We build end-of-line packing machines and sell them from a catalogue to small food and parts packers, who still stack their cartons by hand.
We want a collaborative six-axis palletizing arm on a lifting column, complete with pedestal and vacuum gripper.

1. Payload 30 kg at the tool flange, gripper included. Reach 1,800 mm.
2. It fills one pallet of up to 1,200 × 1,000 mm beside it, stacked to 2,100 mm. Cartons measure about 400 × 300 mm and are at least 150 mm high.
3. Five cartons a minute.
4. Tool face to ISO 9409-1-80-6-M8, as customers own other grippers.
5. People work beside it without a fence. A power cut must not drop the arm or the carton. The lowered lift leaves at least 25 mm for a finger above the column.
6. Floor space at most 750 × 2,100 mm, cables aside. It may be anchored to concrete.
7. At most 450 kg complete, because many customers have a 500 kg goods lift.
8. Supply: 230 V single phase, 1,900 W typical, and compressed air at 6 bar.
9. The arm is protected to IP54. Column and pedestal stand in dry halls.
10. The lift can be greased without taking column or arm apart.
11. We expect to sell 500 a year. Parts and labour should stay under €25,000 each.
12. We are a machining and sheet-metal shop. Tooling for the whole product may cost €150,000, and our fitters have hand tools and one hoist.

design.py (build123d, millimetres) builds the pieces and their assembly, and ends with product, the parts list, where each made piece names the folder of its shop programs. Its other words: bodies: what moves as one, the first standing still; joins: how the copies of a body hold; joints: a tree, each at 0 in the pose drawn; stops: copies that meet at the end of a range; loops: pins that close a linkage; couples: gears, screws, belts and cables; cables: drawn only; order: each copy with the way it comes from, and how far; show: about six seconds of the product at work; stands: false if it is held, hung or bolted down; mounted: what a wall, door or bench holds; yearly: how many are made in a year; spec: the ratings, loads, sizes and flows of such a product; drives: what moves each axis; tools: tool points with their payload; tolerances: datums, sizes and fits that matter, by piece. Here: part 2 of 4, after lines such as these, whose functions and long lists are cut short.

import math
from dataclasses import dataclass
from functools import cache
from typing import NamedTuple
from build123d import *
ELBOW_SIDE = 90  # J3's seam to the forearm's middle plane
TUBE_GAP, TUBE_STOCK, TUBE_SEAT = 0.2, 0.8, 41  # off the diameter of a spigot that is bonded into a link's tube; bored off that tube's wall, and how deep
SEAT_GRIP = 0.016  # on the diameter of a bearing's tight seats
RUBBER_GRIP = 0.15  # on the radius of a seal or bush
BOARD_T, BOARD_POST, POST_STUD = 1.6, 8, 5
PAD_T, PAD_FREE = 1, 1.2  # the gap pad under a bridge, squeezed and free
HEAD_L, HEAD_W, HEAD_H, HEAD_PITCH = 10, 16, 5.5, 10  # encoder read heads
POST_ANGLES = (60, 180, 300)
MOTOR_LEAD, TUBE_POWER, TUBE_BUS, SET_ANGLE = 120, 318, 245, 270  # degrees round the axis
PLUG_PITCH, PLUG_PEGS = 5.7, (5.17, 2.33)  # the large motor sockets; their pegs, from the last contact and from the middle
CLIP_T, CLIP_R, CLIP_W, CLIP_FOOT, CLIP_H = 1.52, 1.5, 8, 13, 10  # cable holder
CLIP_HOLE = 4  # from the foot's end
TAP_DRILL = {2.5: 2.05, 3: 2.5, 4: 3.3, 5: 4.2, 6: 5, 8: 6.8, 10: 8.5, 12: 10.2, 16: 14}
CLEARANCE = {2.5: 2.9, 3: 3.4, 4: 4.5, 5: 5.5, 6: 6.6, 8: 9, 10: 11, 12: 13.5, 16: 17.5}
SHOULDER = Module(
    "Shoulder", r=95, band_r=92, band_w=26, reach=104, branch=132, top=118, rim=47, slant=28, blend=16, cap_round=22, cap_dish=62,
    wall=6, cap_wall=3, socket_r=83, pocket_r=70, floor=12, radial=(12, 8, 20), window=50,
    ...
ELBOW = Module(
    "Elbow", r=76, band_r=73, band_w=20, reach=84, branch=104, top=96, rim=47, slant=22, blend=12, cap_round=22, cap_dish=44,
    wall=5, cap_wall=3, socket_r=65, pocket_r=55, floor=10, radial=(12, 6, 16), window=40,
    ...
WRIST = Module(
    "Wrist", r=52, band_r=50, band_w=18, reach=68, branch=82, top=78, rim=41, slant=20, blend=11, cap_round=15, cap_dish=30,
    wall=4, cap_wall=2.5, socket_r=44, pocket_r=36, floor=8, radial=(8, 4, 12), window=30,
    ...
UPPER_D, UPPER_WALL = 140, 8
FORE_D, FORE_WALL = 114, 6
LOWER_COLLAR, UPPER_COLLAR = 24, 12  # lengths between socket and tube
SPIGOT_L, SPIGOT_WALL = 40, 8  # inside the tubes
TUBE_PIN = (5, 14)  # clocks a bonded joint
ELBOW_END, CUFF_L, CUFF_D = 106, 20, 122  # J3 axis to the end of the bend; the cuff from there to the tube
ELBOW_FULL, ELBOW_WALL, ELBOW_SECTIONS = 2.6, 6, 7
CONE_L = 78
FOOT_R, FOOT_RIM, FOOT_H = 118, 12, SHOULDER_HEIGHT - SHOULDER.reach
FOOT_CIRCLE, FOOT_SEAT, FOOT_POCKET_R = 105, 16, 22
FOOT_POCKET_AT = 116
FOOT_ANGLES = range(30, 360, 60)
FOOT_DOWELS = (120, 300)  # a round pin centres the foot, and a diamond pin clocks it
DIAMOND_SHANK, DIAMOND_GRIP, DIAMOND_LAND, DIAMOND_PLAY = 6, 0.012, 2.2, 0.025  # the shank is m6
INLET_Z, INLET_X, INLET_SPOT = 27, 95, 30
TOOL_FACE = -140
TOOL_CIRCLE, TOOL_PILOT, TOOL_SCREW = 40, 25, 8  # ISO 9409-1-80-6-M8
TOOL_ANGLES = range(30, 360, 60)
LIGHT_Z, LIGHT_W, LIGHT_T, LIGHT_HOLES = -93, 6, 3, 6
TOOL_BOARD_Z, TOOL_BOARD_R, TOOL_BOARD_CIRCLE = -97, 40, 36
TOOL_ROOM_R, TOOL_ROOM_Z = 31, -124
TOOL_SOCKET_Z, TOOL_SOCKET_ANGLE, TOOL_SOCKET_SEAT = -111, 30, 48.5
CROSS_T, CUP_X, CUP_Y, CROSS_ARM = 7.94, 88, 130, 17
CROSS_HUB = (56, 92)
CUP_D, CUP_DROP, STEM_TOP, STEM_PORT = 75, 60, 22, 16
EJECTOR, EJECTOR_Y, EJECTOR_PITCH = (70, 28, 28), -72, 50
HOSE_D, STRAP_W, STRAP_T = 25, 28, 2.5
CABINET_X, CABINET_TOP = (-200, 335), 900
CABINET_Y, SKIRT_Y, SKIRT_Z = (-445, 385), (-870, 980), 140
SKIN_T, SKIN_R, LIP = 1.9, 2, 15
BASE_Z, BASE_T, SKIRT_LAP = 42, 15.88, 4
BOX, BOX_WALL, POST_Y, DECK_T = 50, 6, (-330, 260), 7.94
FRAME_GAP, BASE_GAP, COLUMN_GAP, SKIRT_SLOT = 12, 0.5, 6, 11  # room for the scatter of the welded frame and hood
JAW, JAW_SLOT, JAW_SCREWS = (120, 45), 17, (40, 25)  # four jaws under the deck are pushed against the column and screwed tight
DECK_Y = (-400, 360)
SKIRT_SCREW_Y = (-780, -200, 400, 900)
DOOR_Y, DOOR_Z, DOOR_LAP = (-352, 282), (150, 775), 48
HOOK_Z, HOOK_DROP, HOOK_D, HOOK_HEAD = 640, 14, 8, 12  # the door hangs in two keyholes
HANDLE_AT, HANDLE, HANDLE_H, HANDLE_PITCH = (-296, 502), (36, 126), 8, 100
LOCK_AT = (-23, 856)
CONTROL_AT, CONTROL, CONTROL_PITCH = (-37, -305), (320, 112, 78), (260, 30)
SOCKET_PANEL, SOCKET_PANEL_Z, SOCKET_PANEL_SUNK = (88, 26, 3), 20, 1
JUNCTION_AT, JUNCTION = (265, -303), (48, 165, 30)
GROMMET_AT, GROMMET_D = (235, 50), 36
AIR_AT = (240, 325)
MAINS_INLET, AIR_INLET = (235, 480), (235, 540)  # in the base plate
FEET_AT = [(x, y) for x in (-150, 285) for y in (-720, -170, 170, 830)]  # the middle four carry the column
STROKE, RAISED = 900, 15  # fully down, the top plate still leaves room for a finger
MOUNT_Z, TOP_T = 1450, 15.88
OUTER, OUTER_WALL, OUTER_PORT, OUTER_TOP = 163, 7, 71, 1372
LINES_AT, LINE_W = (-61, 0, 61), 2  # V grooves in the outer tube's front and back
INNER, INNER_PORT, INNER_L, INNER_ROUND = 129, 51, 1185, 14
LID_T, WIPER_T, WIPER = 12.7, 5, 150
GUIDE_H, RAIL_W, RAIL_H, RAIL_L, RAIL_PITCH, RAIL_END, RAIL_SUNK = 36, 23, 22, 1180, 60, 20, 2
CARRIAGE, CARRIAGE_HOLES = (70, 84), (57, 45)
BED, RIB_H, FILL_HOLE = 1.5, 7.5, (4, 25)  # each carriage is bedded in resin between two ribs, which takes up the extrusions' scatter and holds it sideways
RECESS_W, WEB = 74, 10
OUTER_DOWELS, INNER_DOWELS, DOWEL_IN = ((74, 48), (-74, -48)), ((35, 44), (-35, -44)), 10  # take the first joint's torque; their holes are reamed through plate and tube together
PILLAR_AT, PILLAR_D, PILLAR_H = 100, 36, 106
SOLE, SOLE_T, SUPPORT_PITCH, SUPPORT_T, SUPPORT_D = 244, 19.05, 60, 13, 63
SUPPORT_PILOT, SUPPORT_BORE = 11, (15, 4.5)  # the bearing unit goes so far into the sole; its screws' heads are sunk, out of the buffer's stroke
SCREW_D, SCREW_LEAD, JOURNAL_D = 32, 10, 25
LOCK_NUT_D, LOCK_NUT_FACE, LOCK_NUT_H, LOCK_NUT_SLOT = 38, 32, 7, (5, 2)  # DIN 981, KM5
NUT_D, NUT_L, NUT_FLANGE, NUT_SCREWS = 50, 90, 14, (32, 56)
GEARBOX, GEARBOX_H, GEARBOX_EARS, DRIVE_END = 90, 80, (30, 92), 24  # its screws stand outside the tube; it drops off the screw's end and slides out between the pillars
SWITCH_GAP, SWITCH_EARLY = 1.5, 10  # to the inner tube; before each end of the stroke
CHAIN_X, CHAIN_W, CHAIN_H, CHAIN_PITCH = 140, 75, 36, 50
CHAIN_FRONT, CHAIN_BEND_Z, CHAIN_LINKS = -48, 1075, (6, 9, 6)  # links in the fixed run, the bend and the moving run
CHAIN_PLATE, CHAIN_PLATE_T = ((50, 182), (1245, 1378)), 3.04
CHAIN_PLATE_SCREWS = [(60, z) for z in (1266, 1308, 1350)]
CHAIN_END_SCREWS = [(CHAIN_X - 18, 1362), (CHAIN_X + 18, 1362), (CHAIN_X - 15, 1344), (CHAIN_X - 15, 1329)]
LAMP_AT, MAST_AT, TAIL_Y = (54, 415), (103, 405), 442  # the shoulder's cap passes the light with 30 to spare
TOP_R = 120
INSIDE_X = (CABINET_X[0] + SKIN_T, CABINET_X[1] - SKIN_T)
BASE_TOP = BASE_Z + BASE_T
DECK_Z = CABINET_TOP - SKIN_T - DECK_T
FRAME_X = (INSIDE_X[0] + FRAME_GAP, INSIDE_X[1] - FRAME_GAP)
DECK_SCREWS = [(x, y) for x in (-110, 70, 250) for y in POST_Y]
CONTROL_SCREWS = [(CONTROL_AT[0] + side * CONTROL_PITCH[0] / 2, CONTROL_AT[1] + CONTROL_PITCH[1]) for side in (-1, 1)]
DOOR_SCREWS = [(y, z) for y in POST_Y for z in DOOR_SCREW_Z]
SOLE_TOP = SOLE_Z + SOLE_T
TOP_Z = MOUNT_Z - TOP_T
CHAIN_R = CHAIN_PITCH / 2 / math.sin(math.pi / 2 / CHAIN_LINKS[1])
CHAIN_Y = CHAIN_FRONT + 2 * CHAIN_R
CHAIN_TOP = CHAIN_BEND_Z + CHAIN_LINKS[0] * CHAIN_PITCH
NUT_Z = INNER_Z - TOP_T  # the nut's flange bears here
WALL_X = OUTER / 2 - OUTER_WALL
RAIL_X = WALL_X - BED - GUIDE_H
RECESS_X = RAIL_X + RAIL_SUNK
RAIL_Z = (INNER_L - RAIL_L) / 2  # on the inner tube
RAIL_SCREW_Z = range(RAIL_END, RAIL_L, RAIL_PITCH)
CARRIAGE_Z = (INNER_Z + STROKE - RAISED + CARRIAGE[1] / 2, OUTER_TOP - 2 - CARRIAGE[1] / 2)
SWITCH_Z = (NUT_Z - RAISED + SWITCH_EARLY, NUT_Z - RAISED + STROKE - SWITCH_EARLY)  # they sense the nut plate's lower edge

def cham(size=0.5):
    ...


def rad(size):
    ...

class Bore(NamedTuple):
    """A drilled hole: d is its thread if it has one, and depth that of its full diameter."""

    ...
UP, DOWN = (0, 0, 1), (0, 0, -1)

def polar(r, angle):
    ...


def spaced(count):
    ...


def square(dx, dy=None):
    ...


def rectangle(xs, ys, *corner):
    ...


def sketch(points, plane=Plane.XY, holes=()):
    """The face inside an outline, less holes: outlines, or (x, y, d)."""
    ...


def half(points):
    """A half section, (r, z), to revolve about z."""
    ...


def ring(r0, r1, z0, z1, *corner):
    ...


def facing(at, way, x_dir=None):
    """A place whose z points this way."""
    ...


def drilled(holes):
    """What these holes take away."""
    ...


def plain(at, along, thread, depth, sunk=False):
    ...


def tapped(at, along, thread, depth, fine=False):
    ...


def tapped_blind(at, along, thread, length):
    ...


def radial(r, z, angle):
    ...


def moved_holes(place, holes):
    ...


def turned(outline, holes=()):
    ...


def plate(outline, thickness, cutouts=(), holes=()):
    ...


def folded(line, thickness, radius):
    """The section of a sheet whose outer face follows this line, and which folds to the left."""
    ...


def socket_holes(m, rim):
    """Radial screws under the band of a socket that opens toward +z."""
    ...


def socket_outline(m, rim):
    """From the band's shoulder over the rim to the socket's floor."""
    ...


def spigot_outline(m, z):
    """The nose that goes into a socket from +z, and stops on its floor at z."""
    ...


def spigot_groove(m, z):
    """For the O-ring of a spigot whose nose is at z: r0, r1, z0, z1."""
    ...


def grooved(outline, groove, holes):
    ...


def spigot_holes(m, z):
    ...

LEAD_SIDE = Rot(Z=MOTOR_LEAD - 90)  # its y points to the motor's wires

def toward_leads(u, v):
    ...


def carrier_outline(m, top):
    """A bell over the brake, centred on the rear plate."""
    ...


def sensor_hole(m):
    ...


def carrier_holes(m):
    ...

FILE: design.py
def heat_boss(m):
    width, length = m.heat_boss
    return rectangle((-width / 2, width / 2), (m.cut_at - length, m.cut_at))


@cache
def make_carrier(m):
    """Open on one side for the leads. Its boss takes the bridge's heat, through the motor case to the housing."""
    with BuildPart() as carrier:
        revolve(half(carrier_outline(m, m.carrier1)), Axis.Z)
        split(bisect_by=Plane(LEAD_SIDE * Plane.XZ.offset(-m.cut_at).location), keep=Keep.TOP)
        extrude(sketch(heat_boss(m), Plane(LEAD_SIDE * Pos(Z=m.carrier1))), BOARD_POST - PAD_T, dir=UP)
        add(drilled(carrier_holes(m)), mode=Mode.SUBTRACT)
    return carrier.part


@cache
def make_gap_pad(m):
    return plate(heat_boss(m), PAD_FREE)


def clip_place(m):
    """Beside the power leads, where they leave the cable tube."""
    return Rot(Z=TUBE_POWER) * Pos(m.board_hole + 5, CLIP_HOLE - CLIP_FOOT - m.power["tube"][0] - 1, m.board1) * Rot(Z=90)


def board_holes(m):
    return [(*polar(m.post_r, a), 3.2) for a in POST_ANGLES] + [(*tuple(clip_place(m).position)[:2], 3.2)]


def board_sockets(m):
    """Where the leads plug in. Power and bus lie flat on top; the rest are underneath, on the side that the slanted rim leaves open."""
    mouth, (v, width, _) = m.board_flat - 4, m.motor_socket
    return {"tube power": polar(m.board_hole + 13, TUBE_POWER), "tube bus": polar(m.board_hole + 5, TUBE_BUS),
            "branch power": (mouth, 0), "branch bus": (mouth, m.power["branch"][1] / 2 + 6),
            "motor": toward_leads(0, v), "brake": toward_leads(width / 2 + 5.5, v - 2),
            "motor encoder": (sensor_hole(m)[0], sensor_hole(m)[1] - 6), "output encoder": (m.head_x - 6, -HEAD_W / 2 - 9)}


@cache
def make_drive_board(m):
    v, _, contacts = m.motor_socket
    pegs = [] if m is WRIST else [(*toward_leads(side * ((contacts - 1) / 2 * PLUG_PITCH + PLUG_PEGS[0]), v + PLUG_PEGS[1]), 3) for side in (-1, 1)]
    with BuildPart() as board:
        with BuildSketch():
            Circle(m.board_r)
            split(bisect_by=Plane.YZ.offset(m.board_flat), keep=Keep.BOTTOM)
            for x, y, d in ((0, 0, 2 * m.board_hole), *board_holes(m), *pegs):
                with Locations((x, y)):
                    Circle(d / 2, mode=Mode.SUBTRACT)
        extrude(amount=BOARD_T)
    return board.part


CLIP_LINE = [(-CLIP_HOLE, 0), (CLIP_FOOT - CLIP_HOLE, 0), (CLIP_FOOT - CLIP_HOLE, CLIP_H)]
CLIP_SLOT = (4, 1.6, 7.5)  # for a cable tie: width, height, above the foot


@cache
def make_cable_holder():
    with BuildPart() as holder:
        extrude(sketch(folded(CLIP_LINE, CLIP_T, CLIP_R), Plane.XZ), CLIP_W / 2, both=True)
        with Locations((CLIP_LINE[1][0], 0, CLIP_SLOT[2])):
            Box(3 * CLIP_T, *CLIP_SLOT[:2], mode=Mode.SUBTRACT)
        Cylinder(CLEARANCE[3] / 2, 3 * CLIP_T, mode=Mode.SUBTRACT)
    return holder.part


# ---- Foot and links
def foot_outline():
    m, inner = SHOULDER, SHOULDER.socket_r - 3
    neck = FOOT_H - m.band_w
    return [(inner, 0, cham(1)), (FOOT_R, 0, cham()), (FOOT_R, FOOT_RIM, rad(3)), (m.r, neck - 2, rad(3)), (m.r - 2, neck), *socket_outline(m, FOOT_H), (inner, neck, cham())]


def foot_screw_holes():
    return [plain((*polar(FOOT_CIRCLE, a), FOOT_SEAT), DOWN, 12, FOOT_SEAT) for a in FOOT_ANGLES]


def foot_dowel_holes():
    return [Bore((*polar(FOOT_CIRCLE, a), 0), UP, 8, 12, blind=True, reamed=True) for a in FOOT_DOWELS]


INLET_HOLE = [tapped((INLET_X, 0, INLET_Z), (-1, 0, 0), 20, 17, fine=True)]


@cache
def make_foot():
    with BuildPart() as foot:
        revolve(half(foot_outline()), Axis.Z)
        with BuildSketch(Plane.XY.offset(FOOT_SEAT)):
            with Locations([polar(FOOT_POCKET_AT, a) for a in FOOT_ANGLES]):
                Circle(FOOT_POCKET_R)
        extrude(amount=FOOT_H, mode=Mode.SUBTRACT)
        with BuildSketch(Plane.YZ.offset(INLET_X)):
            with Locations((0, INLET_Z)):
                Circle(INLET_SPOT / 2)
        extrude(amount=FOOT_R, mode=Mode.SUBTRACT)
        add(drilled(foot_screw_holes() + foot_dowel_holes() + INLET_HOLE + socket_holes(SHOULDER, FOOT_H)), mode=Mode.SUBTRACT)
    return foot.part


def tube_spigot_r(d, wall):
    return d / 2 - wall + TUBE_STOCK - TUBE_GAP / 2


def pin_hole(r, z, depth, angle=0):
    return Bore(*radial(r, z, angle), TUBE_PIN[0], depth, reamed=True)


def spigot_pin_hole(d, wall, start, angle=0):
    return [pin_hole(d / 2 - wall + TUBE_STOCK, start + SPIGOT_L / 2, SPIGOT_WALL + 1.5, angle)]


def collar_outline(m, length, d, wall):
    """Joins a socket (its rim at z = 0) to a tube (from z = length)."""
    r, end = tube_spigot_r(d, wall), length + SPIGOT_L
    bore = r - SPIGOT_WALL
    if m is SHOULDER:
        body = [(m.band_r, length - 8, rad(7)), (d / 2 + 4, length - 4, rad(6)), (d / 2, length)]
    elif m is ELBOW:
        body = [(m.band_r + 1, length - 3, rad(3)), (d / 2, length)]
    else:
        body = [(m.band_r, 4), (d / 2, length - 12, rad(100)), (d / 2, length)]
    if m is WRIST:
        inside = [(bore, end, cham()), (bore, length - 14), (m.pocket_r, 4)]
    elif m is ELBOW:
        inside = [(bore, end, cham()), (bore, 2), (m.pocket_r, 0)]
    else:
        inside = [(bore, end, cham()), (bore, length - 12, cham(2)), (m.pocket_r, 2, rad(3))]
    return [*spigot_outline(m, -m.band_w), (m.spigot_r, 0.2), (m.band_r + (m is ELBOW), 0.2, cham(0.3)), *body, (r, length), (r, end, cham(1)), *inside]


COLLARS = {"shoulder": (SHOULDER, LOWER_COLLAR, UPPER_D, UPPER_WALL), "elbow": (ELBOW, UPPER_COLLAR, UPPER_D, UPPER_WALL), "wrist": (WRIST, CONE_L, FORE_D, FORE_WALL)}


def collar_holes(m, length, d, wall):
    return spigot_holes(m, -m.band_w) + spigot_pin_hole(d, wall, length, 180 * (m is WRIST))


@cache
def make_collar(which):
    m = COLLARS[which][0]
    return grooved(collar_outline(*COLLARS[which]), spigot_groove(m, -m.band_w), collar_holes(*COLLARS[which]))


def tube_holes(d, wall, length):
    return [pin_hole(d / 2, z, wall + 0.5) for z in (SPIGOT_L / 2, length - SPIGOT_L / 2)]


def tube_outline(d, wall, length):
    """Faced, and bored at both ends for the spigots."""
    bore, seat, depth = d / 2 - wall, d / 2 - wall + TUBE_STOCK, TUBE_SEAT
    return [(seat, 0, cham()), (d / 2, 0), (d / 2, length), (seat, length, cham()), (seat, length - depth), (bore, length - depth), (bore, depth), (seat, depth)]


@cache
def make_link_tube(d, wall, length):
    return turned(tube_outline(d, wall, length), tube_holes(d, wall, length))


ELBOW_NECK = ELBOW_SIDE - ELBOW.band_w
ELBOW_SPIGOT = facing((ELBOW_END + CUFF_L, 0, 0), (1, 0, 0), UP)
CUFF = [(FORE_D / 2 + 0.5, -CUFF_L), (CUFF_D / 2, 10 - CUFF_L, rad(12))]
ELBOW_BORES = (ELBOW.socket_r - 3, tube_spigot_r(FORE_D, FORE_WALL) - SPIGOT_WALL)


@cache
def elbow_body(hollow=False):
    """The bend from J3's socket to the forearm: ovals in a fan, between an outer and an inner superellipse."""
    r0, r1, sections = ELBOW.band_r, FORE_D / 2, []
    for k in range(ELBOW_SECTIONS):
        t = k / (ELBOW_SECTIONS - 1)
        c, s = polar(1, 90 * t)
        way = Vector(-c, 0, -s)
        far, near = (((abs(c) / (ELBOW_END + side * r0)) ** ELBOW_FULL + (s / (ELBOW_NECK + side * r1)) ** ELBOW_FULL) ** (-1 / ELBOW_FULL) for side in (1, -1))
        width = r0 + (r1 - r0) * t * t * (3 - 2 * t)
        wall = hollow * (ELBOW_WALL + (r0 - ELBOW_BORES[0] - 1 - ELBOW_WALL) * (1 - t) ** 6 + (r1 - ELBOW_BORES[1] - 1 - ELBOW_WALL) * t ** 6)
        plane = Plane(Vector(ELBOW_END, 0, ELBOW_NECK) + way * ((far + near) / 2), way, (s, 0, -c))
        oval = [plane.from_local_coords((((far - near) / 2 - wall) * x, (width - wall) * y, 0)) for x, y in (polar(1, a) for a in range(0, 360, 15))]
        sections.append(Wire([Edge.make_spline(oval, periodic=True, parameters=list(range(len(oval) + 1)))]))
    return Solid.make_loft(sections)


def elbow_ends():
    """Outlines of the socket, about z, and of the spigot, about x."""
    r, bore = tube_spigot_r(FORE_D, FORE_WALL), ELBOW_BORES[1]
    spigot = [(bore, -CUFF_L), *CUFF, (CUFF_D / 2, 0), (r, 0), (r, SPIGOT_L, cham(1)), (bore, SPIGOT_L)]
    return socket_outline(ELBOW, ELBOW_SIDE), spigot


def elbow_holes():
    return socket_holes(ELBOW, ELBOW_SIDE) + moved_holes(ELBOW_SPIGOT, spigot_pin_hole(FORE_D, FORE_WALL, 0))


@cache
def make_elbow():
    socket, spigot = elbow_ends()
    with BuildPart() as elbow:
        add(elbow_body())
        add(elbow_body(True), mode=Mode.SUBTRACT)
        revolve(half(socket), Axis.Z)
        revolve(ELBOW_SPIGOT * half(spigot), Axis.X)
        add(drilled(elbow_holes()), mode=Mode.SUBTRACT)
    return elbow.part


# ---- Tool flange
def tool_outline():
    m, r = WRIST, WRIST.band_r
    floor = -m.reach - m.band_w
    return [(0, TOOL_FACE + 6), (TOOL_PILOT, TOOL_FACE + 6), (TOOL_PILOT, TOOL_FACE, cham()), (r, TOOL_FACE, cham(1.5)), (r, floor), *socket_outline(m, -m.reach),
            (TOOL_BOARD_R + 1, floor, cham()), (TOOL_BOARD_R + 1, TOOL_BOARD_Z), (TOOL_ROOM_R, TOOL_BOARD_Z, cham()), (TOOL_ROOM_R, TOOL_ROOM_Z, rad(1)), (0, TOOL_ROOM_Z)]


LIGHT_GROOVE = ring(WRIST.band_r - LIGHT_T, WRIST.band_r, LIGHT_Z - LIGHT_W / 2, LIGHT_Z + LIGHT_W / 2)
LIGHT_RING = ring(WRIST.band_r - LIGHT_T - 0.3, WRIST.band_r, LIGHT_Z - LIGHT_W / 2 - 0.3, LIGHT_Z + LIGHT_W / 2 + 0.3)  # stretched and squeezed in, to seal
TOOL_SOCKET = facing((*polar(TOOL_SOCKET_SEAT, TOOL_SOCKET_ANGLE), TOOL_SOCKET_Z), (*polar(1, TOOL_SOCKET_ANGLE), 0))
TOOL_BOARD_SPOTS = [polar(TOOL_BOARD_CIRCLE, a) for a in POST_ANGLES]
TOOL_DOWEL = (TOOL_CIRCLE, 0)


def tool_face_holes():
    screws = [tapped_blind((*polar(TOOL_CIRCLE, a), TOOL_FACE), UP, TOOL_SCREW, 14) for a in TOOL_ANGLES]
    return screws + [Bore((*TOOL_DOWEL, TOOL_FACE), UP, 8, 10, blind=True, reamed=True)]


def tool_board_threads():
    return [tapped_blind((*p, TOOL_BOARD_Z), DOWN, 3, 7) for p in TOOL_BOARD_SPOTS]


def tool_side_holes():
    lights = [Bore(*radial(WRIST.band_r - LIGHT_T, LIGHT_Z, a), 4, 7) for a in spaced(LIGHT_HOLES)]
    spot = Bore(*radial(WRIST.band_r, TOOL_SOCKET_Z, TOOL_SOCKET_ANGLE), 19, WRIST.band_r - TOOL_SOCKET_SEAT, flat=True)
    socket = tapped(*radial(TOOL_SOCKET_SEAT, TOOL_SOCKET_Z, TOOL_SOCKET_ANGLE), 12, 19, fine=True)
    return [spot, socket] + lights + socket_holes(WRIST, -WRIST.reach)


@cache
def make_tool_flange():
    with BuildPart() as flange:
        revolve(half(tool_outline()), Axis.Z)
        revolve(half(LIGHT_GROOVE), Axis.Z, mode=Mode.SUBTRACT)
        add(drilled(tool_face_holes() + tool_board_threads() + tool_side_holes()), mode=Mode.SUBTRACT)
    return flange.part


@cache
def make_light_ring():
    return turned(LIGHT_RING)


@cache
def make_tool_board():
    return plate((0, 0, 2 * TOOL_BOARD_R), BOARD_T, [(*p, 3.2) for p in TOOL_BOARD_SPOTS])


# ---- Gripper; its origin is the middle of the cross's underside
CUP_SPOTS = square(CUP_X, CUP_Y)
EJECTOR_SPOTS = [(side * EJECTOR_PITCH / 2, EJECTOR_Y) for side in (-1, 1)]


def cross_outline():
    way = Vector(CUP_X, CUP_Y).normalized()
    side, tip = Vector(way.Y, -way.X) * CROSS_ARM, Vector(CUP_X, CUP_Y) + way * CROSS_ARM
    right, left = tip + side, tip - side
    quarter = [(CROSS_HUB[0], right.Y - (right.X - CROSS_HUB[0]) * way.Y / way.X, rad(20)), (right.X, right.Y, rad(CROSS_ARM - 1)),
               (left.X, left.Y, rad(CROSS_ARM - 1)), (left.X - (left.Y - CROSS_HUB[1]) * way.X / way.Y, CROSS_HUB[1], rad(15))]
    return [(sx * x, sy * y, c) for sx, sy in square(1) for x, y, c in quarter[::sx * sy]]


def cross_screw_holes():
    return [plain((*polar(TOOL_CIRCLE, a), 0), UP, TOOL_SCREW, CROSS_T) for a in TOOL_ANGLES]


CROSS_CUTOUTS = [(0, 0, 40), *((*p, CLEARANCE[16]) for p in CUP_SPOTS), *((*h.at[:2], h.d) for h in cross_screw_holes())]
CROSS_HOLES = [*(tapped((*p, CROSS_T), DOWN, 4, CROSS_T) for p in EJECTOR_SPOTS), Bore((*TOOL_DOWEL, CROSS_T), DOWN, 8, 4.5, blind=True, reamed=True)]


@cache
def make_gripper_cross():
    return plate(cross_outline(), CROSS_T, CROSS_CUTOUTS, CROSS_HOLES)


@cache
def make_cup_stem():
    """M16 stem with a side port for a 6 tube, toward +x; z = 0 is the shoulder under the cross."""
    disc, top, port = -CUP_DROP + 14, CROSS_T + STEM_TOP, CROSS_T + STEM_PORT
    outline = [(3, disc), (28, disc), (28, disc + 5, cham(1.5)), (13, disc + 8), (13, disc + 14), (10, disc + 14), (10, 0), (8, 0), (8, top, cham()), (0, top), (0, top - 2), (3, top - 2)]
    return turned(outline, [Bore((8, 0, port), (-1, 0, 0), 5.8, 8)])


@cache
def make_suction_cup():
    r, z = CUP_D / 2, -CUP_DROP
    return turned([(r - 2, z), (r, z), (r, z + 2), (30, z + 9), (29, z + 14), (3, z + 14), (3, z + 10), (24, z + 9)])


@cache
def make_ejector():
    with BuildPart() as ejector:
        with BuildSketch():
            RectangleRounded(*EJECTOR[:2], 3)
            with GridLocations(EJECTOR_PITCH, 1, 2, 1):
                Circle(CLEARANCE[4] / 2, mode=Mode.SUBTRACT)
        extrude(amount=EJECTOR[2])
        with BuildSketch(Plane.YZ.offset(EJECTOR[0] / 2)):
            with Locations((0, EJECTOR[2] / 2)):
                Circle(HOSE_D / 2 + 1)
        extrude(amount=12)
    return ejector.part


@cache
def make_socket(thread, body, length):
    """A round panel socket with the plug on it; its thread points to -z."""
    r = body / 2
    return turned([(0, -12), (thread / 2, -12, cham()), (thread / 2, 0), (r, 0), (r, 5), (r - 2, 5), (r - 2, 9), (r, 9), (r, 0.55 * length, cham(1)), (0.8 * r, 0.55 * length), (0.75 * r, 0.8 * length), (0.45 * r, length), (0, length)])


# ---- Hose straps and holders, about the link's axis z
@cache
def make_strap(d):
    return turned(ring(d / 2, d / 2 + STRAP_T, -STRAP_W / 2, STRAP_W / 2))


@cache
def make_hose_holder(d, reach):
    root, eye = d / 2 + STRAP_T, d / 2 + reach
    with BuildPart() as holder:
        with BuildSketch():
            Polygon((root - 8, -24), (root + 3, -22), (root + 9, -9), (root + 9, 9), (root + 3, 22), (root - 8, 24), align=None)
        extrude(amount=STRAP_W / 2 + 3, both=True)
        with BuildSketch():
            with Locations((eye, 0)):
                Circle(HOSE_D / 2 + 6)
            with Locations((root, 0)):
                Rectangle(reach, 18, align=(Align.MIN, Align.CENTER))
            with Locations((eye, 0)):
                Circle(HOSE_D / 2 + 1, mode=Mode.SUBTRACT)
        extrude(amount=9, both=True)
        Cylinder(d / 2, 2 * STRAP_W, mode=Mode.SUBTRACT)
        Cylinder(root, STRAP_W, mode=Mode.SUBTRACT)
    return holder.part


# ---- Lifting column
OUTER_OUTLINE = rectangle((-OUTER / 2, OUTER / 2), (-OUTER / 2, OUTER / 2), rad(8))
INNER_OUTLINE = rectangle((-INNER / 2, INNER / 2), (-INNER / 2, INNER / 2), rad(INNER_ROUND))
CHANNEL_Y = CARRIAGE[0] / 2 + BED


def mirrored_round(points):
    """An outline's half, and the same turned by 180 degrees."""
    return points + [(-x, -y, *corner) for x, y, *corner in points]


def outer_profile():
    h, rib, w = OUTER / 2, WALL_X - RIB_H, LINE_W / 2
    front = [p for x in LINES_AT for p in ((x - w, -h), (x, w - h), (x + w, -h))]
    channel = [(rib, -CHANNEL_Y, rad(1)), (WALL_X, -CHANNEL_Y, rad(1)), (WALL_X, CHANNEL_Y, rad(1)), (rib, CHANNEL_Y, rad(1))]
    void = mirrored_round([(rib, -WALL_X, cham(12)), *channel, (rib, WALL_X, cham(12))])
    return mirrored_round([OUTER_OUTLINE[0], *front, OUTER_OUTLINE[1]]), [void, *((*p, TAP_DRILL[8]) for p in square(OUTER_PORT))]


def inner_section(gap=0.0):
    """The inner tube's outside, with a recess for the guide on each side. With a gap, it goes round the rails too."""
    h, x, y, w, crown = INNER / 2 + gap, RECESS_X + gap, RECESS_W / 2 - gap, RAIL_W / 2 + gap, RAIL_X + RAIL_H + gap
    rail = [(x, -w, rad(1)), (crown, -w, rad(1)), (crown, w, rad(1)), (x, w, rad(1))] if gap else []
    return mirrored_round([(h, -h, rad(INNER_ROUND + gap)), (h, -y, rad(3)), (x, -y, rad(1.5)), *rail, (x, y, rad(1.5)), (h, y, rad(3)), (h, h, rad(INNER_ROUND + gap))])


def inner_profile():
    x, y = RAIL_X - WEB, INNER / 2 - 8
    return inner_section(), [rectangle((-x, x), (-y, y), rad(5)), *((*p, TAP_DRILL[10]) for p in square(INNER_PORT))]


OUTER_L = OUTER_TOP - SOLE_TOP


def port_threads(at, thread, length):
    return [tapped((*p, z), way, thread, 3 * thread) for p in square(at) for z, way in ((0, UP), (length, DOWN))]


def dowel_holes(spots, z, way, spare=0.5):
    return [Bore((*p, z), way, 8, DOWEL_IN + spare, blind=True, reamed=True) for p in spots]


def dowel_passages(spots, thickness):
    """Through an end plate, so that the reamer and then the dowel go in from outside once the plate is screwed on."""
    return [Bore((*p, thickness), DOWN, 8, thickness, reamed=True) for p in spots]


SIDES = (Location(), Rot(Z=180))
CARRIAGES = [side * Pos(RAIL_X, 0, z) for side in SIDES for z in CARRIAGE_Z]
CARRIAGE_SPOTS = square(CARRIAGE_HOLES[0] / 2, CARRIAGE_HOLES[1] / 2)
WALL_HOLES = [plain((OUTER / 2 - RAIL_X, y, z), (-1, 0, 0), thread, OUTER_WALL + BED) for (y, z), thread in (*((p, 8) for p in CARRIAGE_SPOTS), ((0, 0), 6))]
FILL = Bore((OUTER / 2 - RAIL_X, 0, FILL_HOLE[1]), (-1, 0, 0), FILL_HOLE[0], OUTER_WALL)


def guide_holes():
    """For each carriage's screws, grease nipple and resin; and a window behind the door, for greasing the ball nut."""
    window = Bore((OUTER / 2, 0, NUT_Z - RAISED - NUT_FLANGE / 2 - SOLE_TOP), (-1, 0, 0), 20, OUTER_WALL)
    return [h for place in CARRIAGES for h in moved_holes(Pos(Z=-SOLE_TOP) * place, [*WALL_HOLES, FILL])] + [window]


def switch_holes():
    return [tapped((0, OUTER / 2, z - SOLE_TOP), (0, -1, 0), 12, OUTER_WALL, fine=True) for z in SWITCH_Z]


def outer_side_holes():
    return guide_holes() + switch_holes() + dowel_holes(OUTER_DOWELS, 0, UP, 2) + [tapped((x, -OUTER / 2, z - SOLE_TOP), (0, 1, 0), 5, 16) for x, z in CHAIN_PLATE_SCREWS]


@cache
def make_outer_tube():
    outline, voids = outer_profile()
    return plate(outline, OUTER_L, voids, port_threads(OUTER_PORT, 8, OUTER_L) + outer_side_holes())


RAIL_ROOM = 0.4  # each rail is pushed against one flank of its groove; resin fills this gap to the other
RAIL_SEAT_W = RAIL_W + RAIL_ROOM


def rail_threads(side):
    return [tapped((side * RAIL_X, 0, RAIL_Z + z), (-side, 0, 0), 6, WEB) for z in RAIL_SCREW_Z]


def inner_end_holes():
    return port_threads(INNER_PORT, 10, INNER_L) + dowel_holes(INNER_DOWELS, INNER_L, DOWN)


@cache
def make_inner_tube():
    """The rails lie in two milled grooves."""
    outline, voids = inner_profile()
    with BuildPart() as tube:
        extrude(sketch(outline, holes=voids), INNER_L, dir=UP)
        with BuildSketch():
            with Locations([side * Pos(RAIL_X, -RAIL_W / 2) for side in SIDES]):
                Rectangle(RAIL_H, RAIL_SEAT_W, align=(Align.MIN, Align.MIN))
        extrude(amount=INNER_L, mode=Mode.SUBTRACT)
        add(drilled(inner_end_holes() + rail_threads(1) + rail_threads(-1)), mode=Mode.SUBTRACT)
    return tube.part


def port_holes(at, thread, z, way, depth):
    return [plain((*p, z), way, thread, depth, sunk=True) for p in square(at)]


NUT_SPOTS = square(NUT_SCREWS[0] / 2, NUT_SCREWS[1] / 2)
NUT_PLATE_HOLES = port_holes(INNER_PORT, 10, 0, UP, TOP_T) + [tapped((*p, 0), UP, 8, TOP_T) for p in NUT_SPOTS]
NUT_PLATE_CUTOUTS = [(0, 0, NUT_D + 0.5)]


@cache
def make_nut_plate():
    return plate(INNER_OUTLINE, TOP_T, NUT_PLATE_CUTOUTS, NUT_PLATE_HOLES)


LID_HOLES = port_holes(OUTER_PORT, 8, LID_T, DOWN, LID_T)
LID_CUTOUTS = [inner_section(1)]


@cache
def make_column_lid():
    return plate(OUTER_OUTLINE, LID_T, LID_CUTOUTS, LID_HOLES)


WIPER_OUTLINE = rectangle((-WIPER / 2, WIPER / 2), (-WIPER / 2, WIPER / 2), rad(36))
WIPER_CUTOUTS = [inner_section(0.2)]


@cache
def make_wiper():
    return plate(WIPER_OUTLINE, WIPER_T, WIPER_CUTOUTS)


CHAIN_HANGERS = [(CHAIN_X + side * 18, CHAIN_Y + 32) for side in (-1, 1)]
CABLE_SLOT = (CHAIN_X, CHAIN_Y, 36)


def top_outline():
    """Round under the foot, with a tail for the chain, the light and the hose mast."""
    r = rad(TOP_R - 0.5)
    return [(-TOP_R, -TOP_R, r), (TOP_R, -TOP_R, r), (TOP_R, 150, rad(40)), (185, 205, rad(20)), (185, 295, rad(15)), (125, 340, rad(30)), (125, TAIL_Y, rad(20)),
            (25, TAIL_Y, rad(20)), (25, TOP_R, rad(20)), (-TOP_R, TOP_R, r)]


TOP_CUTOUTS = [CABLE_SLOT, *((*p, CLEARANCE[12]) for p in (LAMP_AT, MAST_AT))]


def top_holes():
    foot = [tapped((*h.at[:2], TOP_T), DOWN, 12, TOP_T) for h in foot_screw_holes()]
    dowels = [Bore((*h.at[:2], TOP_T), DOWN, d, 12.5, blind=True, reamed=True) for h, d in zip(foot_dowel_holes(), (8, DIAMOND_SHANK))]
    return port_holes(INNER_PORT, 10, TOP_T, DOWN, TOP_T) + foot + dowels + dowel_passages(INNER_DOWELS, TOP_T) + [plain((*p, TOP_T), DOWN, 6, TOP_T) for p in CHAIN_HANGERS]


@cache
def make_top_plate():
    return plate(top_outline(), TOP_T, TOP_CUTOUTS, top_holes())


SOLE_OUTLINE = rectangle((-SOLE / 2, SOLE / 2), (-SOLE / 2, SOLE / 2), rad(20))
SOLE_CUTOUTS = [(0, 0, SUPPORT_D + 0.5)]
PILLAR_HOLES, TUBE_FOOT_HOLES, GEARBOX_HOLES = ([plain((*p, SOLE_T), DOWN, thread, SOLE_T) for p in spots]
                                                for spots, thread in ((square(PILLAR_AT), 12), (square(OUTER_PORT), 8), (square(*GEARBOX_EARS), 8)))

SOLE_HOLES = [*PILLAR_HOLES, *TUBE_FOOT_HOLES, *GEARBOX_HOLES, *(tapped((*p, SOLE_T), DOWN, 8, SOLE_T) for p in square(SUPPORT_PITCH / 2)), *dowel_passages(OUTER_DOWELS, SOLE_T)]


@cache
def make_column_sole():
    return plate(SOLE_OUTLINE, SOLE_T, SOLE_CUTOUTS, SOLE_HOLES)


PILLAR_OUTLINE = ring(CLEARANCE[12] / 2, PILLAR_D / 2, 0, PILLAR_H, cham())


@cache
def make_pillar():
    return turned(PILLAR_OUTLINE)


RAIL_BORE = (11, 9)  # for the screws' heads
RAIL_HOLES = [plain((RAIL_H - RAIL_BORE[1], 0, z), (-1, 0, 0), 6, RAIL_H) for z in RAIL_SCREW_Z]


def rail_section(gap=0.0):
    w, h = RAIL_W / 2 + gap, RAIL_H + gap
    side = [(0, w), (6, w), (9, w - 3), (13, w - 3), (16, w), (h - 2, w), (h, w - 2)]
    return side + [(x, -y) for x, y in side[::-1]]


@cache
def make_rail():
    """Size 25 profile rail, its back at x = 0."""
    return plate(rail_section(), RAIL_L, holes=RAIL_HOLES + [Bore((RAIL_H, 0, z), (-1, 0, 0), *RAIL_BORE) for z in RAIL_SCREW_Z])


@cache
def make_rail_bed():
    """Run in beside the rail once that is screwed down, so that the groove takes the first joint's torque both ways"""
    return plate(rectangle((0, RAIL_SUNK), (RAIL_W / 2, RAIL_W / 2 + RAIL_ROOM)), RAIL_L)


CARRIAGE_FLANGE = 10
CARRIAGE_THREADS = [*(tapped((GUIDE_H, y, z), (-1, 0, 0), 8, CARRIAGE_FLANGE) for y, z in CARRIAGE_SPOTS), tapped((GUIDE_H, 0, 0), (-1, 0, 0), 6, 8)]


@cache
def make_carriage():
    w, x = CARRIAGE[0] / 2, GUIDE_H - CARRIAGE_FLANGE
    side = [(5.5, 22), (x, 22), (x, w), (GUIDE_H, w)]
    with BuildPart() as carriage:
        extrude(sketch(side + [(a, -b) for a, b in side[::-1]], holes=[rail_section(0.05)]), CARRIAGE[1] / 2, both=True)
        add(drilled(CARRIAGE_THREADS), mode=Mode.SUBTRACT)
    return carriage.part


@cache
def make_carriage_bed():
    """Injected while the slide is lined up with the tube; the screws are tightened when it has set."""
    wall, w = GUIDE_H + BED, CARRIAGE[0] / 2
    side = [(GUIDE_H, w), (wall - RIB_H + 1, w), (wall - RIB_H + 1, CHANNEL_Y), (wall, CHANNEL_Y, rad(1))]
    with BuildPart() as bed:
        extrude(sketch(side + [(x, -y, *corner) for x, y, *corner in side[::-1]]), CARRIAGE[1] / 2, both=True)
        add(drilled([FILL]))
        add(drilled(WALL_HOLES), mode=Mode.SUBTRACT)
    return bed.part


NIPPLE_L = 14


@cache
def make_grease_nipple():
    with BuildPart() as nipple:
        with BuildSketch():
            RegularPolygon(4, 6, major_radius=False)
        extrude(amount=4)
        revolve(half([(0, -NIPPLE_L), (3, -NIPPLE_L, cham()), (3, 4), (2.4, 5), (2.4, 6), (3.25, 8), (2, 11), (0, 11)]), Axis.Z)
    return nipple.part


def lift_shaft(r, z0, z1):
    """The ball screw's drive end, with its flat."""
    with BuildPart() as shaft:
        with BuildSketch(Plane.XY.offset(z0)):
            Circle(r)
            split(bisect_by=Plane.YZ.offset(r - 2), keep=Keep.BOTTOM)
        extrude(amount=z1 - z0)
    return shaft.part


@cache
def make_ball_screw():
    """z = 0 is the top of the column's sole, for this and the rest of the drive."""
    end, journal = NUT_Z - RAISED + STROKE + NUT_L - SOLE_TOP, (JOURNAL_D + SEAT_GRIP) / 2
    with BuildPart() as screw:
        revolve(half([(0, -SOLE_T), (journal, -SOLE_T), (journal, SUPPORT_T), (SCREW_D / 2, SUPPORT_T), (SCREW_D / 2, end, cham(2)), (0, end)]), Axis.Z)
        add(lift_shaft(10, -SOLE_T - DRIVE_END, -SOLE_T))
    return screw.part


NUT_FLATS = 62
NUT_PORT = [tapped((NUT_FLATS / 2, 0, -NUT_FLANGE / 2), (-1, 0, 0), 6, 8)]


@cache
def make_ball_nut():
    """z = 0 is the face of its flange."""
    with BuildPart() as nut:
        with BuildSketch():
            Circle(42)
            Rectangle(NUT_FLATS, 84, mode=Mode.INTERSECT)
            with Locations(NUT_SPOTS):
                Circle(CLEARANCE[8] / 2, mode=Mode.SUBTRACT)
        extrude(amount=-NUT_FLANGE)
        Cylinder(NUT_D / 2, NUT_L - NUT_FLANGE, align=(Align.CENTER, Align.CENTER, Align.MIN))
        Cylinder(SCREW_D / 2 + 0.05, 2 * NUT_L, mode=Mode.SUBTRACT)
        add(drilled(NUT_PORT), mode=Mode.SUBTRACT)
    return nut.part


@cache
def make_support_housing():
    with BuildPart() as support:
        with BuildSketch():
            RectangleRounded(80, 80, 8)
        extrude(amount=SUPPORT_T)
        with Locations([(*p, SUPPORT_T) for p in square(SUPPORT_PITCH / 2)]):
            CounterBoreHole(CLEARANCE[8] / 2, SUPPORT_BORE[0] / 2, SUPPORT_BORE[1])
        Cylinder(SUPPORT_D / 2, SUPPORT_PILOT, align=(Align.CENTER, Align.CENTER, Align.MAX))
        Cylinder(17.55, 3 * SOLE_T, mode=Mode.SUBTRACT)
    return support.part


@cache
def make_support_ring():
    return turned(ring(JOURNAL_D / 2, 17.5, -SUPPORT_PILOT, SUPPORT_T))


@cache
def make_bearing_nut():
    """Clamps the bearing to the ball screw's shoulder, and takes the pull when the lift drives down on a stop."""
    bore, r, (width, depth) = JOURNAL_D / 2, LOCK_NUT_D / 2, LOCK_NUT_SLOT
    with BuildPart() as nut:
        revolve(half([(bore, 0, cham()), (LOCK_NUT_FACE / 2, 0), (r, 1.7), (r, LOCK_NUT_H), (bore, LOCK_NUT_H, cham())]), Axis.Z)
        with BuildSketch():
            with PolarLocations(LOCK_NUT_D / 2, 4):
                Rectangle(2 * depth, width)
        extrude(amount=LOCK_NUT_H, mode=Mode.SUBTRACT)
    return nut.part


@cache
def make_lift_buffer():
    return turned(ring(18.5, 24.5, SUPPORT_T, NUT_Z - RAISED - NUT_FLANGE - SOLE_TOP))


GEARBOX_THREADS = [tapped((*p, -SOLE_T), DOWN, 8, 14) for p in square(*GEARBOX_EARS)]
LIFT_MOTOR_L, LIFT_MOTOR_W = 230, 76
LIFT_MOTOR_Z = -SOLE_T - GEARBOX_H / 2


def sleeve_outline(play=0.0):
    """The gearbox's hollow shaft, with the collar between its bearings."""
    r, z0, z1 = 17.5 + play, LIFT_MOTOR_Z - 10 - play, LIFT_MOTOR_Z + 10 + play
    top = -SOLE_T - (0 if play else 1)
    return [(0, -SOLE_T - GEARBOX_H), (r, -SOLE_T - GEARBOX_H), (r, z0), (r + 3, z0), (r + 3, z1), (r, z1), (r, top), (0, top)]


@cache
def make_lift_motor():
    """Hollow-shaft bevel gearbox with its flange, servo motor and brake."""
    with BuildPart() as motor:
        with BuildSketch(Plane.XY.offset(-SOLE_T)):
            RectangleRounded(GEARBOX, GEARBOX, 6)
        extrude(amount=-GEARBOX_H)
        with BuildSketch(Plane.XY.offset(-SOLE_T)):
            RectangleRounded(*(2 * v + 22 for v in GEARBOX_EARS), 8)
        extrude(amount=-16)
        with BuildSketch(Plane.XZ.offset(-GEARBOX / 2)):
            with Locations((0, LIFT_MOTOR_Z)):
                Circle(34)
        extrude(amount=-40)
        with BuildSketch(Plane.XZ.offset(-GEARBOX / 2 - 40)):
            with Locations((0, LIFT_MOTOR_Z)):
                RectangleRounded(LIFT_MOTOR_W, LIFT_MOTOR_W, 10)
        extrude(amount=40 + GEARBOX / 2 - LIFT_MOTOR_L)
        revolve(half(sleeve_outline(0.05)), Axis.Z, mode=Mode.SUBTRACT)
        add(drilled(GEARBOX_THREADS), mode=Mode.SUBTRACT)
    return motor.part


@cache
def make_lift_sleeve():
    with BuildPart() as sleeve:
        revolve(half(sleeve_outline()), Axis.Z)
        add(lift_shaft(10.02, -SOLE_T - GEARBOX_H, -SOLE_T), mode=Mode.SUBTRACT)
    return sleeve.part


SWITCH_REACH = (OUTER - INNER) / 2 - SWITCH_GAP


@cache
def make_limit_switch():
    return turned([(0, -SWITCH_REACH), (6, -SWITCH_REACH), (6, 0), (9, 0), (9, 5), (6, 5), (6, 30), (3, 36), (0, 36)])


CHAIN_PLATE_OUTLINE = rectangle(*CHAIN_PLATE, rad(4))
CHAIN_PLATE_CUTOUTS = [*((*p, CLEARANCE[5]) for p in CHAIN_PLATE_SCREWS), *((*p, CLEARANCE[6]) for p in CHAIN_END_SCREWS)]


@cache
def make_chain_plate():
    return plate(CHAIN_PLATE_OUTLINE, CHAIN_PLATE_T, CHAIN_PLATE_CUTOUTS)


CHEEK, CHEEK_PLAY, CHAIN_PIN = 4.5, 0.4, 9  # a link's side plates lap each other at its pins
CHAIN_INSIDE = CHAIN_W - 4 * CHEEK - 2 * CHEEK_PLAY


def chain_pins():
    """(y, z) of the pins, from the fixed end round the bend to the moving end."""
    down, bend, up = CHAIN_LINKS
    arc = [polar(CHAIN_R, 180 + 180 * k / bend) for k in range(bend)]
    return ([(CHAIN_FRONT, CHAIN_TOP - k * CHAIN_PITCH) for k in range(down)] + [(CHAIN_FRONT + CHAIN_R + y, CHAIN_BEND_Z + z) for y, z in arc]
            + [(CHAIN_Y, CHAIN_BEND_Z + k * CHAIN_PITCH) for k in range(up + 1)])


def cheeks(x, reach, outer):
    """The two side plates round a pin at x, along z: the outer pair has the eyes, the inner pair the studs."""
    z = CHAIN_W / 2 - (CHEEK if outer else 2 * CHEEK + CHEEK_PLAY)
    with BuildPart() as pair:
        with BuildSketch(Plane.XY.offset(z)):
            with Locations((x, 0)):
                Circle(CHAIN_H / 2)
                if outer:
                    Circle(CHAIN_PIN / 2 + 0.1, mode=Mode.SUBTRACT)
            with Locations((x + math.copysign(abs(reach) / 2 + 3, reach), 0)):
                Rectangle(abs(reach) - 6, CHAIN_H - 12)
        extrude(amount=CHEEK)
        if not outer:
            with Locations((x, 0, z)):
                Cylinder(CHAIN_PIN / 2, 2 * CHEEK + CHEEK_PLAY, align=(Align.CENTER, Align.CENTER, Align.MIN))
        mirror(about=Plane.XY)
    return pair.part


@cache
def make_chain_link():
    middle = CHAIN_PITCH / 2
    with BuildPart() as link:
        with BuildSketch(Plane.YZ.offset(middle)):
            Rectangle(CHAIN_H, CHAIN_W)
            Rectangle(CHAIN_H - 6, CHAIN_INSIDE, mode=Mode.SUBTRACT)
        extrude(amount=middle - CHAIN_H / 2 - 0.3, both=True)
        add([cheeks(0, middle, True), cheeks(CHAIN_PITCH, -middle, False)])
    return link.part


HANGER_H = TOP_Z - chain_pins()[-1][1]
ANCHOR_BACK = CHAIN_FRONT + OUTER / 2
ANCHOR_THREADS = [Bore((CHAIN_TOP - z, -ANCHOR_BACK, x - CHAIN_X), (0, 1, 0), 6, 10, 10) for x, z in CHAIN_END_SCREWS]
HANGER_THREADS = [Bore((HANGER_H, CHAIN_Y - y, x - CHAIN_X), (-1, 0, 0), 6, 12, 12) for x, y in CHAIN_HANGERS]


@cache
def make_chain_anchor():
    """A pivoting end bracket, open behind the pin for the lines, which are tied to the first link and swing with it."""
    with BuildPart() as anchor:
        with Locations((-12, -ANCHOR_BACK, 0)):
            Box(68, 12, CHAIN_W, align=(Align.MIN, Align.MIN, Align.CENTER))
            Box(18, 12, CHAIN_INSIDE, align=(Align.MIN, Align.MIN, Align.CENTER), mode=Mode.SUBTRACT)
        add(Rot(Z=90) * cheeks(0, -25, False))
        add(drilled(ANCHOR_THREADS), mode=Mode.SUBTRACT)
    return anchor.part


@cache
def make_chain_hanger():
    with BuildPart() as hanger:
        with Locations((HANGER_H, 12, 0)):
            Box(HANGER_H - 20, 54, CHAIN_W, align=(Align.MAX, Align.MAX, Align.CENTER))
            Box(HANGER_H, 34, CHAIN_INSIDE, align=(Align.MAX, Align.MAX, Align.CENTER), mode=Mode.SUBTRACT)
        add(cheeks(0, 25, True))
        add(drilled(HANGER_THREADS), mode=Mode.SUBTRACT)
    return hanger.part


LAMP_R, LAMP_FOOT, LAMP_TIER = 27, 74, 60
STUD = [(0, -TOP_T - 12), (6, -TOP_T - 12, cham(1)), (6, 0)]


@cache
def make_lamp_base():
    return turned([*STUD, (18, 0), (18, 6), (11, 8), (11, 40), (LAMP_R, 50), (LAMP_R, LAMP_FOOT), (0, LAMP_FOOT)])


@cache
def make_lamp_tier():
    return turned([(0, 0), (LAMP_R, 0, cham(1)), (LAMP_R, LAMP_TIER, cham(1)), (0, LAMP_TIER)])


MAST_H, MAST_EYE = 290, 16


@cache
def make_hose_mast():
    with BuildPart() as mast:
        revolve(half([*STUD, (14, 0), (14, 5), (9, 8), (9, MAST_H + 8), (16, MAST_H + 8), (16, MAST_H + 50, cham(2)), (0, MAST_H + 50)]), Axis.Z)
        with BuildSketch(Plane.XZ):
            with Locations((MAST_EYE, MAST_H - 30)):
                Circle(12)
                Circle(7, mode=Mode.SUBTRACT)
        extrude(amount=5, both=True)
    return mast.part


CLIP_DROP, LAMP_CLIP_AT = 30, (68, 345)


@cache
def make_plate_bush():
    r = CABLE_SLOT[2] / 2
    return turned([(r - 2, -TOP_T), (r + RUBBER_GRIP, -TOP_T), (r + RUBBER_GRIP, 0), (r + 3, 0), (r + 3, 2, rad(1)), (r - 2, 2, rad(1))])


@cache
def make_cable_clip():
    """Hangs from its pad at z = 0; the cable runs along y."""
    with BuildPart() as clip:
        Box(20, 20, 2, align=(Align.CENTER, Align.CENTER, Align.MAX))
        with BuildSketch(Plane.XZ):
            Rectangle(5, CLIP_DROP, align=(Align.CENTER, Align.MAX))
            with Locations((0, -CLIP_DROP)):
                Circle(4.5)
                Circle(2.2, mode=Mode.SUBTRACT)
        extrude(amount=3, both=True)
    return clip.part


# ---- Pedestal
BASE_X = (INSIDE_X[0] + BASE_GAP, INSIDE_X[1] - BASE_GAP)
BASE_OUTLINE = rectangle(BASE_X, (SKIRT_Y[0] + SKIN_T + 2, SKIRT_Y[1] - SKIN_T - 2), rad(8))


def skirt_threads():
    return [tapped_blind((x, y, BASE_T / 2), (side, 0, 0), 6, 12) for x, side in zip(BASE_X, (1, -1)) for y in SKIRT_SCREW_Y]


def base_holes():
    patterns = ((square(PILLAR_AT), 12), (FEET_AT, 16), ((MAINS_INLET, AIR_INLET), 20))
    return skirt_threads() + [tapped((*p, BASE_T), DOWN, thread, BASE_T, fine=thread == 20) for spots, thread in patterns for p in spots]


@cache
def make_base_plate():
    return plate(BASE_OUTLINE, BASE_T, holes=base_holes())


@cache
def make_gland():
    with BuildPart() as gland:
        with BuildSketch():
            RegularPolygon(12, 6, major_radius=False)
        extrude(amount=16)
        revolve(half([(0, -12), (10, -12), (10, 0), (11, 0), (11, 24, rad(5)), (0, 24)]), Axis.Z)
        Cylinder(4.1, 60, mode=Mode.SUBTRACT)
    return gland.part


LUG_T, LUG_L, LOCK_T = 1, 22, 0.7
EARTH_FLANGE, EARTH_L = 3, 10


@cache
def make_earth_stud():
    """Welded on, and masked while the frame is coated; the lug lies on its bare flange."""
    return turned([(0, -EARTH_FLANGE), (7, -EARTH_FLANGE), (7, 0), (3, 0), (3, EARTH_L, cham()), (0, EARTH_L)])


@cache
def make_earth_lug():
    with BuildPart() as lug:
        with BuildSketch():
            Circle(6)
            Rectangle(LUG_L, 5, align=(Align.MIN, Align.CENTER))
            Circle(3.2, mode=Mode.SUBTRACT)
        extrude(amount=LUG_T)
        with Locations((LUG_L, 0, 0)):
            Box(10, 5, 5, align=(Align.MAX, Align.CENTER, Align.MIN))
    return lug.part


@cache
def make_lock_washer():
    with BuildPart() as washer:
        with BuildSketch():
            Circle(4.3)
            with PolarLocations(4.5, 12):
                Rectangle(2, 1.4)
            Circle(3.2, mode=Mode.SUBTRACT)
        extrude(amount=LOCK_T)
    return washer.part


FOOT_STEM = 45


@cache
def make_levelling_foot():
    """The stem turns in its base, but does not swivel. The lug reaches out past the hood for a floor anchor, and bears on the floor beyond it."""
    with BuildPart() as foot:
        revolve(half([(0, 0), (40, 0), (40, 16), (16, 18), (12, 18), (12, 28), (8, 28), (8, 28 + FOOT_STEM, cham(1)), (0, 28 + FOOT_STEM)]), Axis.Z)
        with BuildSketch():
            SlotCenterPoint((0, 42), (0, 84), 60)
            with Locations((0, 72)):
                Circle(7, mode=Mode.SUBTRACT)
        extrude(amount=16)
    return foot.part


POST_L, BEAM_L, HOOD_W = DECK_Z - BOX - BASE_TOP, FRAME_X[1] - FRAME_X[0], INSIDE_X[1] - INSIDE_X[0]
BEAM_HOLES = [tapped((BOX / 2, 0, x - FRAME_X[0]), (-1, 0, 0), 6, BOX_WALL) for x, y in DECK_SCREWS if y == POST_Y[0]]


def box_tube(length, holes=()):
    side = lambda h, r: rectangle((-h, h), (-h, h), rad(r))
    return plate(side(BOX / 2, 2 * BOX_WALL), length, [side(BOX / 2 - BOX_WALL, BOX_WALL)], holes)


@cache
def make_frame_post():
    return box_tube(POST_L)


@cache
def make_frame_beam():
    return box_tube(BEAM_L, BEAM_HOLES)


def column_hole(gap):
    h = OUTER / 2 + gap
    return rectangle((-h, h), (-h, h), rad(8 + gap))


def slot(x, y, width, length):
    """Along y."""
    return rectangle((x - width / 2, x + width / 2), (y - length / 2, y + length / 2), rad(width / 2 - 0.3))


@cache
def make_column_trim():
    """Closes the gap between column and hood"""
    with BuildPart() as trim:
        extrude(sketch(column_hole(COLUMN_GAP + 3), holes=[column_hole(0)]), 1.5, dir=UP)
        extrude(sketch(column_hole(COLUMN_GAP), holes=[column_hole(0)]), SKIN_T, dir=DOWN)
    return trim.part


JAWS = [Rot(Z=angle) * Pos(0, OUTER / 2) for angle in range(0, 360, 90)]
JAW_SPOTS = [(side * JAW_SCREWS[0], JAW_SCREWS[1]) for side in (-1, 1)]
JAW_OUTLINE = rectangle((-JAW[0] / 2, JAW[0] / 2), (0, JAW[1]), rad(3))
JAW_CUTOUTS = [slot(*p, CLEARANCE[8], JAW_SLOT) for p in JAW_SPOTS]
JAW_THREADS = [h for place in JAWS for h in moved_holes(place, [tapped((*p, 0), UP, 8, DECK_T) for p in JAW_SPOTS])]


@cache
def make_deck_jaw():
    return plate(JAW_OUTLINE, DECK_T, JAW_CUTOUTS)


TOP_OPENINGS = [(*GROMMET_AT, GROMMET_D), (*AIR_AT, CLEARANCE[16]), *((*p, CLEARANCE[5]) for p in CONTROL_SCREWS)]
DECK_OUTLINE = rectangle(FRAME_X, DECK_Y, rad(8))
DECK_CUTOUTS = [column_hole(COLUMN_GAP), (*GROMMET_AT, GROMMET_D + 20), TOP_OPENINGS[1], *((*p, CLEARANCE[6]) for p in CONTROL_SCREWS)]
DECK_HOLES = [plain((*p, DECK_T), DOWN, 6, DECK_T, sunk=True) for p in DECK_SCREWS]


@cache
def make_deck():
    return plate(DECK_OUTLINE, DECK_T, DECK_CUTOUTS, DECK_HOLES + JAW_THREADS)


# The hood's folded sheets, as (y, z) along their outer faces
TOP_LINE = [(CABINET_Y[1], CABINET_TOP - LIP), (CABINET_Y[1], CABINET_TOP), (CABINET_Y[0], CABINET_TOP), (CABINET_Y[0], CABINET_TOP - LIP)]
FRONT_LINE = [(CABINET_Y[0], CABINET_TOP - LIP - 0.3), (SKIRT_Y[0], SKIRT_Z), (SKIRT_Y[0], BASE_Z - SKIRT_LAP)]
REAR_LINE = [(SKIRT_Y[1], BASE_Z - SKIRT_LAP), (SKIRT_Y[1], SKIRT_Z), (CABINET_Y[1], CABINET_TOP - LIP - 0.3)]
SIDE_OUTLINE = [*REAR_LINE, *((*p, rad(SKIN_R + SKIN_T)) for p in TOP_LINE[1:3]), *FRONT_LINE]
COVER_CUTOUTS = [column_hole(COLUMN_GAP), *TOP_OPENINGS]


def hood_sheet(line, cutouts=()):
    with BuildPart() as sheet:
        extrude(sketch(folded(line, SKIN_T, SKIN_R), Plane.YZ.offset(INSIDE_X[0])), HOOD_W, dir=(1, 0, 0))
        for cutout in cutouts:
            extrude(sketch(cutout, Plane.XY.offset(CABINET_TOP)), SKIN_T, dir=DOWN, mode=Mode.SUBTRACT)
    return sheet.part


@cache
def make_top_cover():
    return hood_sheet(TOP_LINE, COVER_CUTOUTS)


@cache
def make_front_panel():
    return hood_sheet(FRONT_LINE)


@cache
def make_rear_panel():
    return hood_sheet(REAR_LINE)


LEFT_CUTOUTS = [slot(y, BASE_Z + BASE_T / 2, CLEARANCE[6], SKIRT_SLOT) for y in SKIRT_SCREW_Y]
DOOR_OPENING = rectangle((DOOR_Y[0] + DOOR_LAP, DOOR_Y[1] - DOOR_LAP), (DOOR_Z[0] + 25, DOOR_Z[1] - 25), rad(15))
HOOKS, CLINCH_HOLE = [(y, HOOK_Z) for y in POST_Y], 8.7


def keyhole(y, z):
    neck, eye = HOOK_D / 2 + 0.2, HOOK_HEAD / 2 + 1
    side = [(neck, -HOOK_D / 2, rad(HOOK_D / 2)), (neck, HOOK_DROP - eye, rad(1)), (eye, HOOK_DROP - eye, rad(1)), (eye, HOOK_DROP + eye, rad(4))]
    return [(y + a, z + b, corner) for a, b, corner in side] + [(y - a, z + b, corner) for a, b, corner in side[::-1]]


RIGHT_CUTOUTS = [*LEFT_CUTOUTS, DOOR_OPENING, (*LOCK_AT, CLEARANCE[16]), *((*p, CLINCH_HOLE) for p in DOOR_SCREWS), *(keyhole(*p) for p in HOOKS)]
HANDLE_SPOTS = [(HANDLE_AT[0], HANDLE_AT[1] + side * HANDLE_PITCH / 2) for side in (-1, 1)]
DOOR_OUTLINE = rectangle(DOOR_Y, DOOR_Z, rad(6))
DOOR_CUTOUTS = [*((*p, CLEARANCE[6]) for p in DOOR_SCREWS), *((*p, CLEARANCE[5]) for p in HANDLE_SPOTS)]


@cache
def make_left_panel():
    return plate(SIDE_OUTLINE, SKIN_T, LEFT_CUTOUTS)


@cache
def make_right_panel():
    return plate(SIDE_OUTLINE, SKIN_T, RIGHT_CUTOUTS)


@cache
def make_door():
    return plate(DOOR_OUTLINE, SKIN_T, DOOR_CUTOUTS)


@cache
def make_door_stud():
    neck = SKIN_T + 0.5
    return turned([(0, 0), (HOOK_D / 2, 0), (HOOK_D / 2, neck), (HOOK_HEAD / 2, neck), (HOOK_HEAD / 2, neck + 2, cham()), (0, neck + 2)])


@cache
def make_clinch_nut():
    return turned([(3, -0.9), (CLINCH_HOLE / 2, -0.9), (CLINCH_HOLE / 2, 0), (5.5, 0), (5.5, 4), (3, 4)])


HANDLE_THREADS = [Bore((0, side * HANDLE_PITCH / 2, 0), UP, 5, 7, 7) for side in (-1, 1)]


@cache
def make_door_handle():
    with BuildPart() as handle:
        with BuildSketch():
            RectangleRounded(*HANDLE, 4)
        extrude(amount=HANDLE_H)
        with BuildSketch(Plane.XY.offset(2)):
            RectangleRounded(HANDLE[0] - 8, HANDLE_PITCH - 16, 3)
        extrude(amount=HANDLE_H, mode=Mode.SUBTRACT)
        add(drilled(HANDLE_THREADS), mode=Mode.SUBTRACT)
    return handle.part


@cache
def make_key_switch():
    return turned([(0, -35), (7, -35), (7, -16), (8, -16), (8, 0), (13, 0), (13, 4, cham(1.5)), (6, 4), (6, 7), (0, 7)])


CONTROL_THREADS = [Bore((x - CONTROL_AT[0], y - CONTROL_AT[1], 0), UP, 5, 10, 10) for x, y in CONTROL_SCREWS]


@cache
def make_lift_control():
    with BuildPart() as box:
        with BuildSketch():
            RectangleRounded(*CONTROL[:2], 8)
        extrude(amount=CONTROL[2])
        fillet(box.edges().group_by(Axis.Z)[-1], 5)
        with Locations((CONTROL[0] / 2, 0, SOCKET_PANEL_Z)):
            Box(2 * (SOCKET_PANEL[2] + SOCKET_PANEL_SUNK), *SOCKET_PANEL[:2], mode=Mode.SUBTRACT)
        add(drilled(CONTROL_THREADS), mode=Mode.SUBTRACT)
    return box.part


@cache
def make_socket_panel():
    with BuildPart() as panel:
        with Locations((CONTROL[0] / 2 - SOCKET_PANEL_SUNK, 0, SOCKET_PANEL_Z)):
            Box(SOCKET_PANEL[2], *SOCKET_PANEL[:2], align=(Align.MAX, Align.CENTER, Align.CENTER))
    return panel.part


@cache
def make_junction_box():
    with BuildPart() as box:
        with BuildSketch():
            RectangleRounded(*JUNCTION[:2], 8)
        extrude(amount=JUNCTION[2])
        fillet(box.edges().group_by(Axis.Z)[-1], 5)
    return box.part


@cache
def make_grommet():
    r = GROMMET_D / 2
    return turned([(r - 3, -SKIN_T - 2), (r + 3, -SKIN_T - 2), (r + 3, -SKIN_T), (r, -SKIN_T), (r, 0), (r + 3, 0), (r + 3, 2), (r - 3, 2)])


@cache
def make_air_regulator():
    """Hangs under the deck by its outlet; z = 0 is the deck's underside."""
    return turned([(0, -150), (12, -150), (19, -135), (19, -60), (26, -60), (26, 0, cham(2)), (8, 0), (8, 22), (7, 22), (7, 34), (0, 34)])
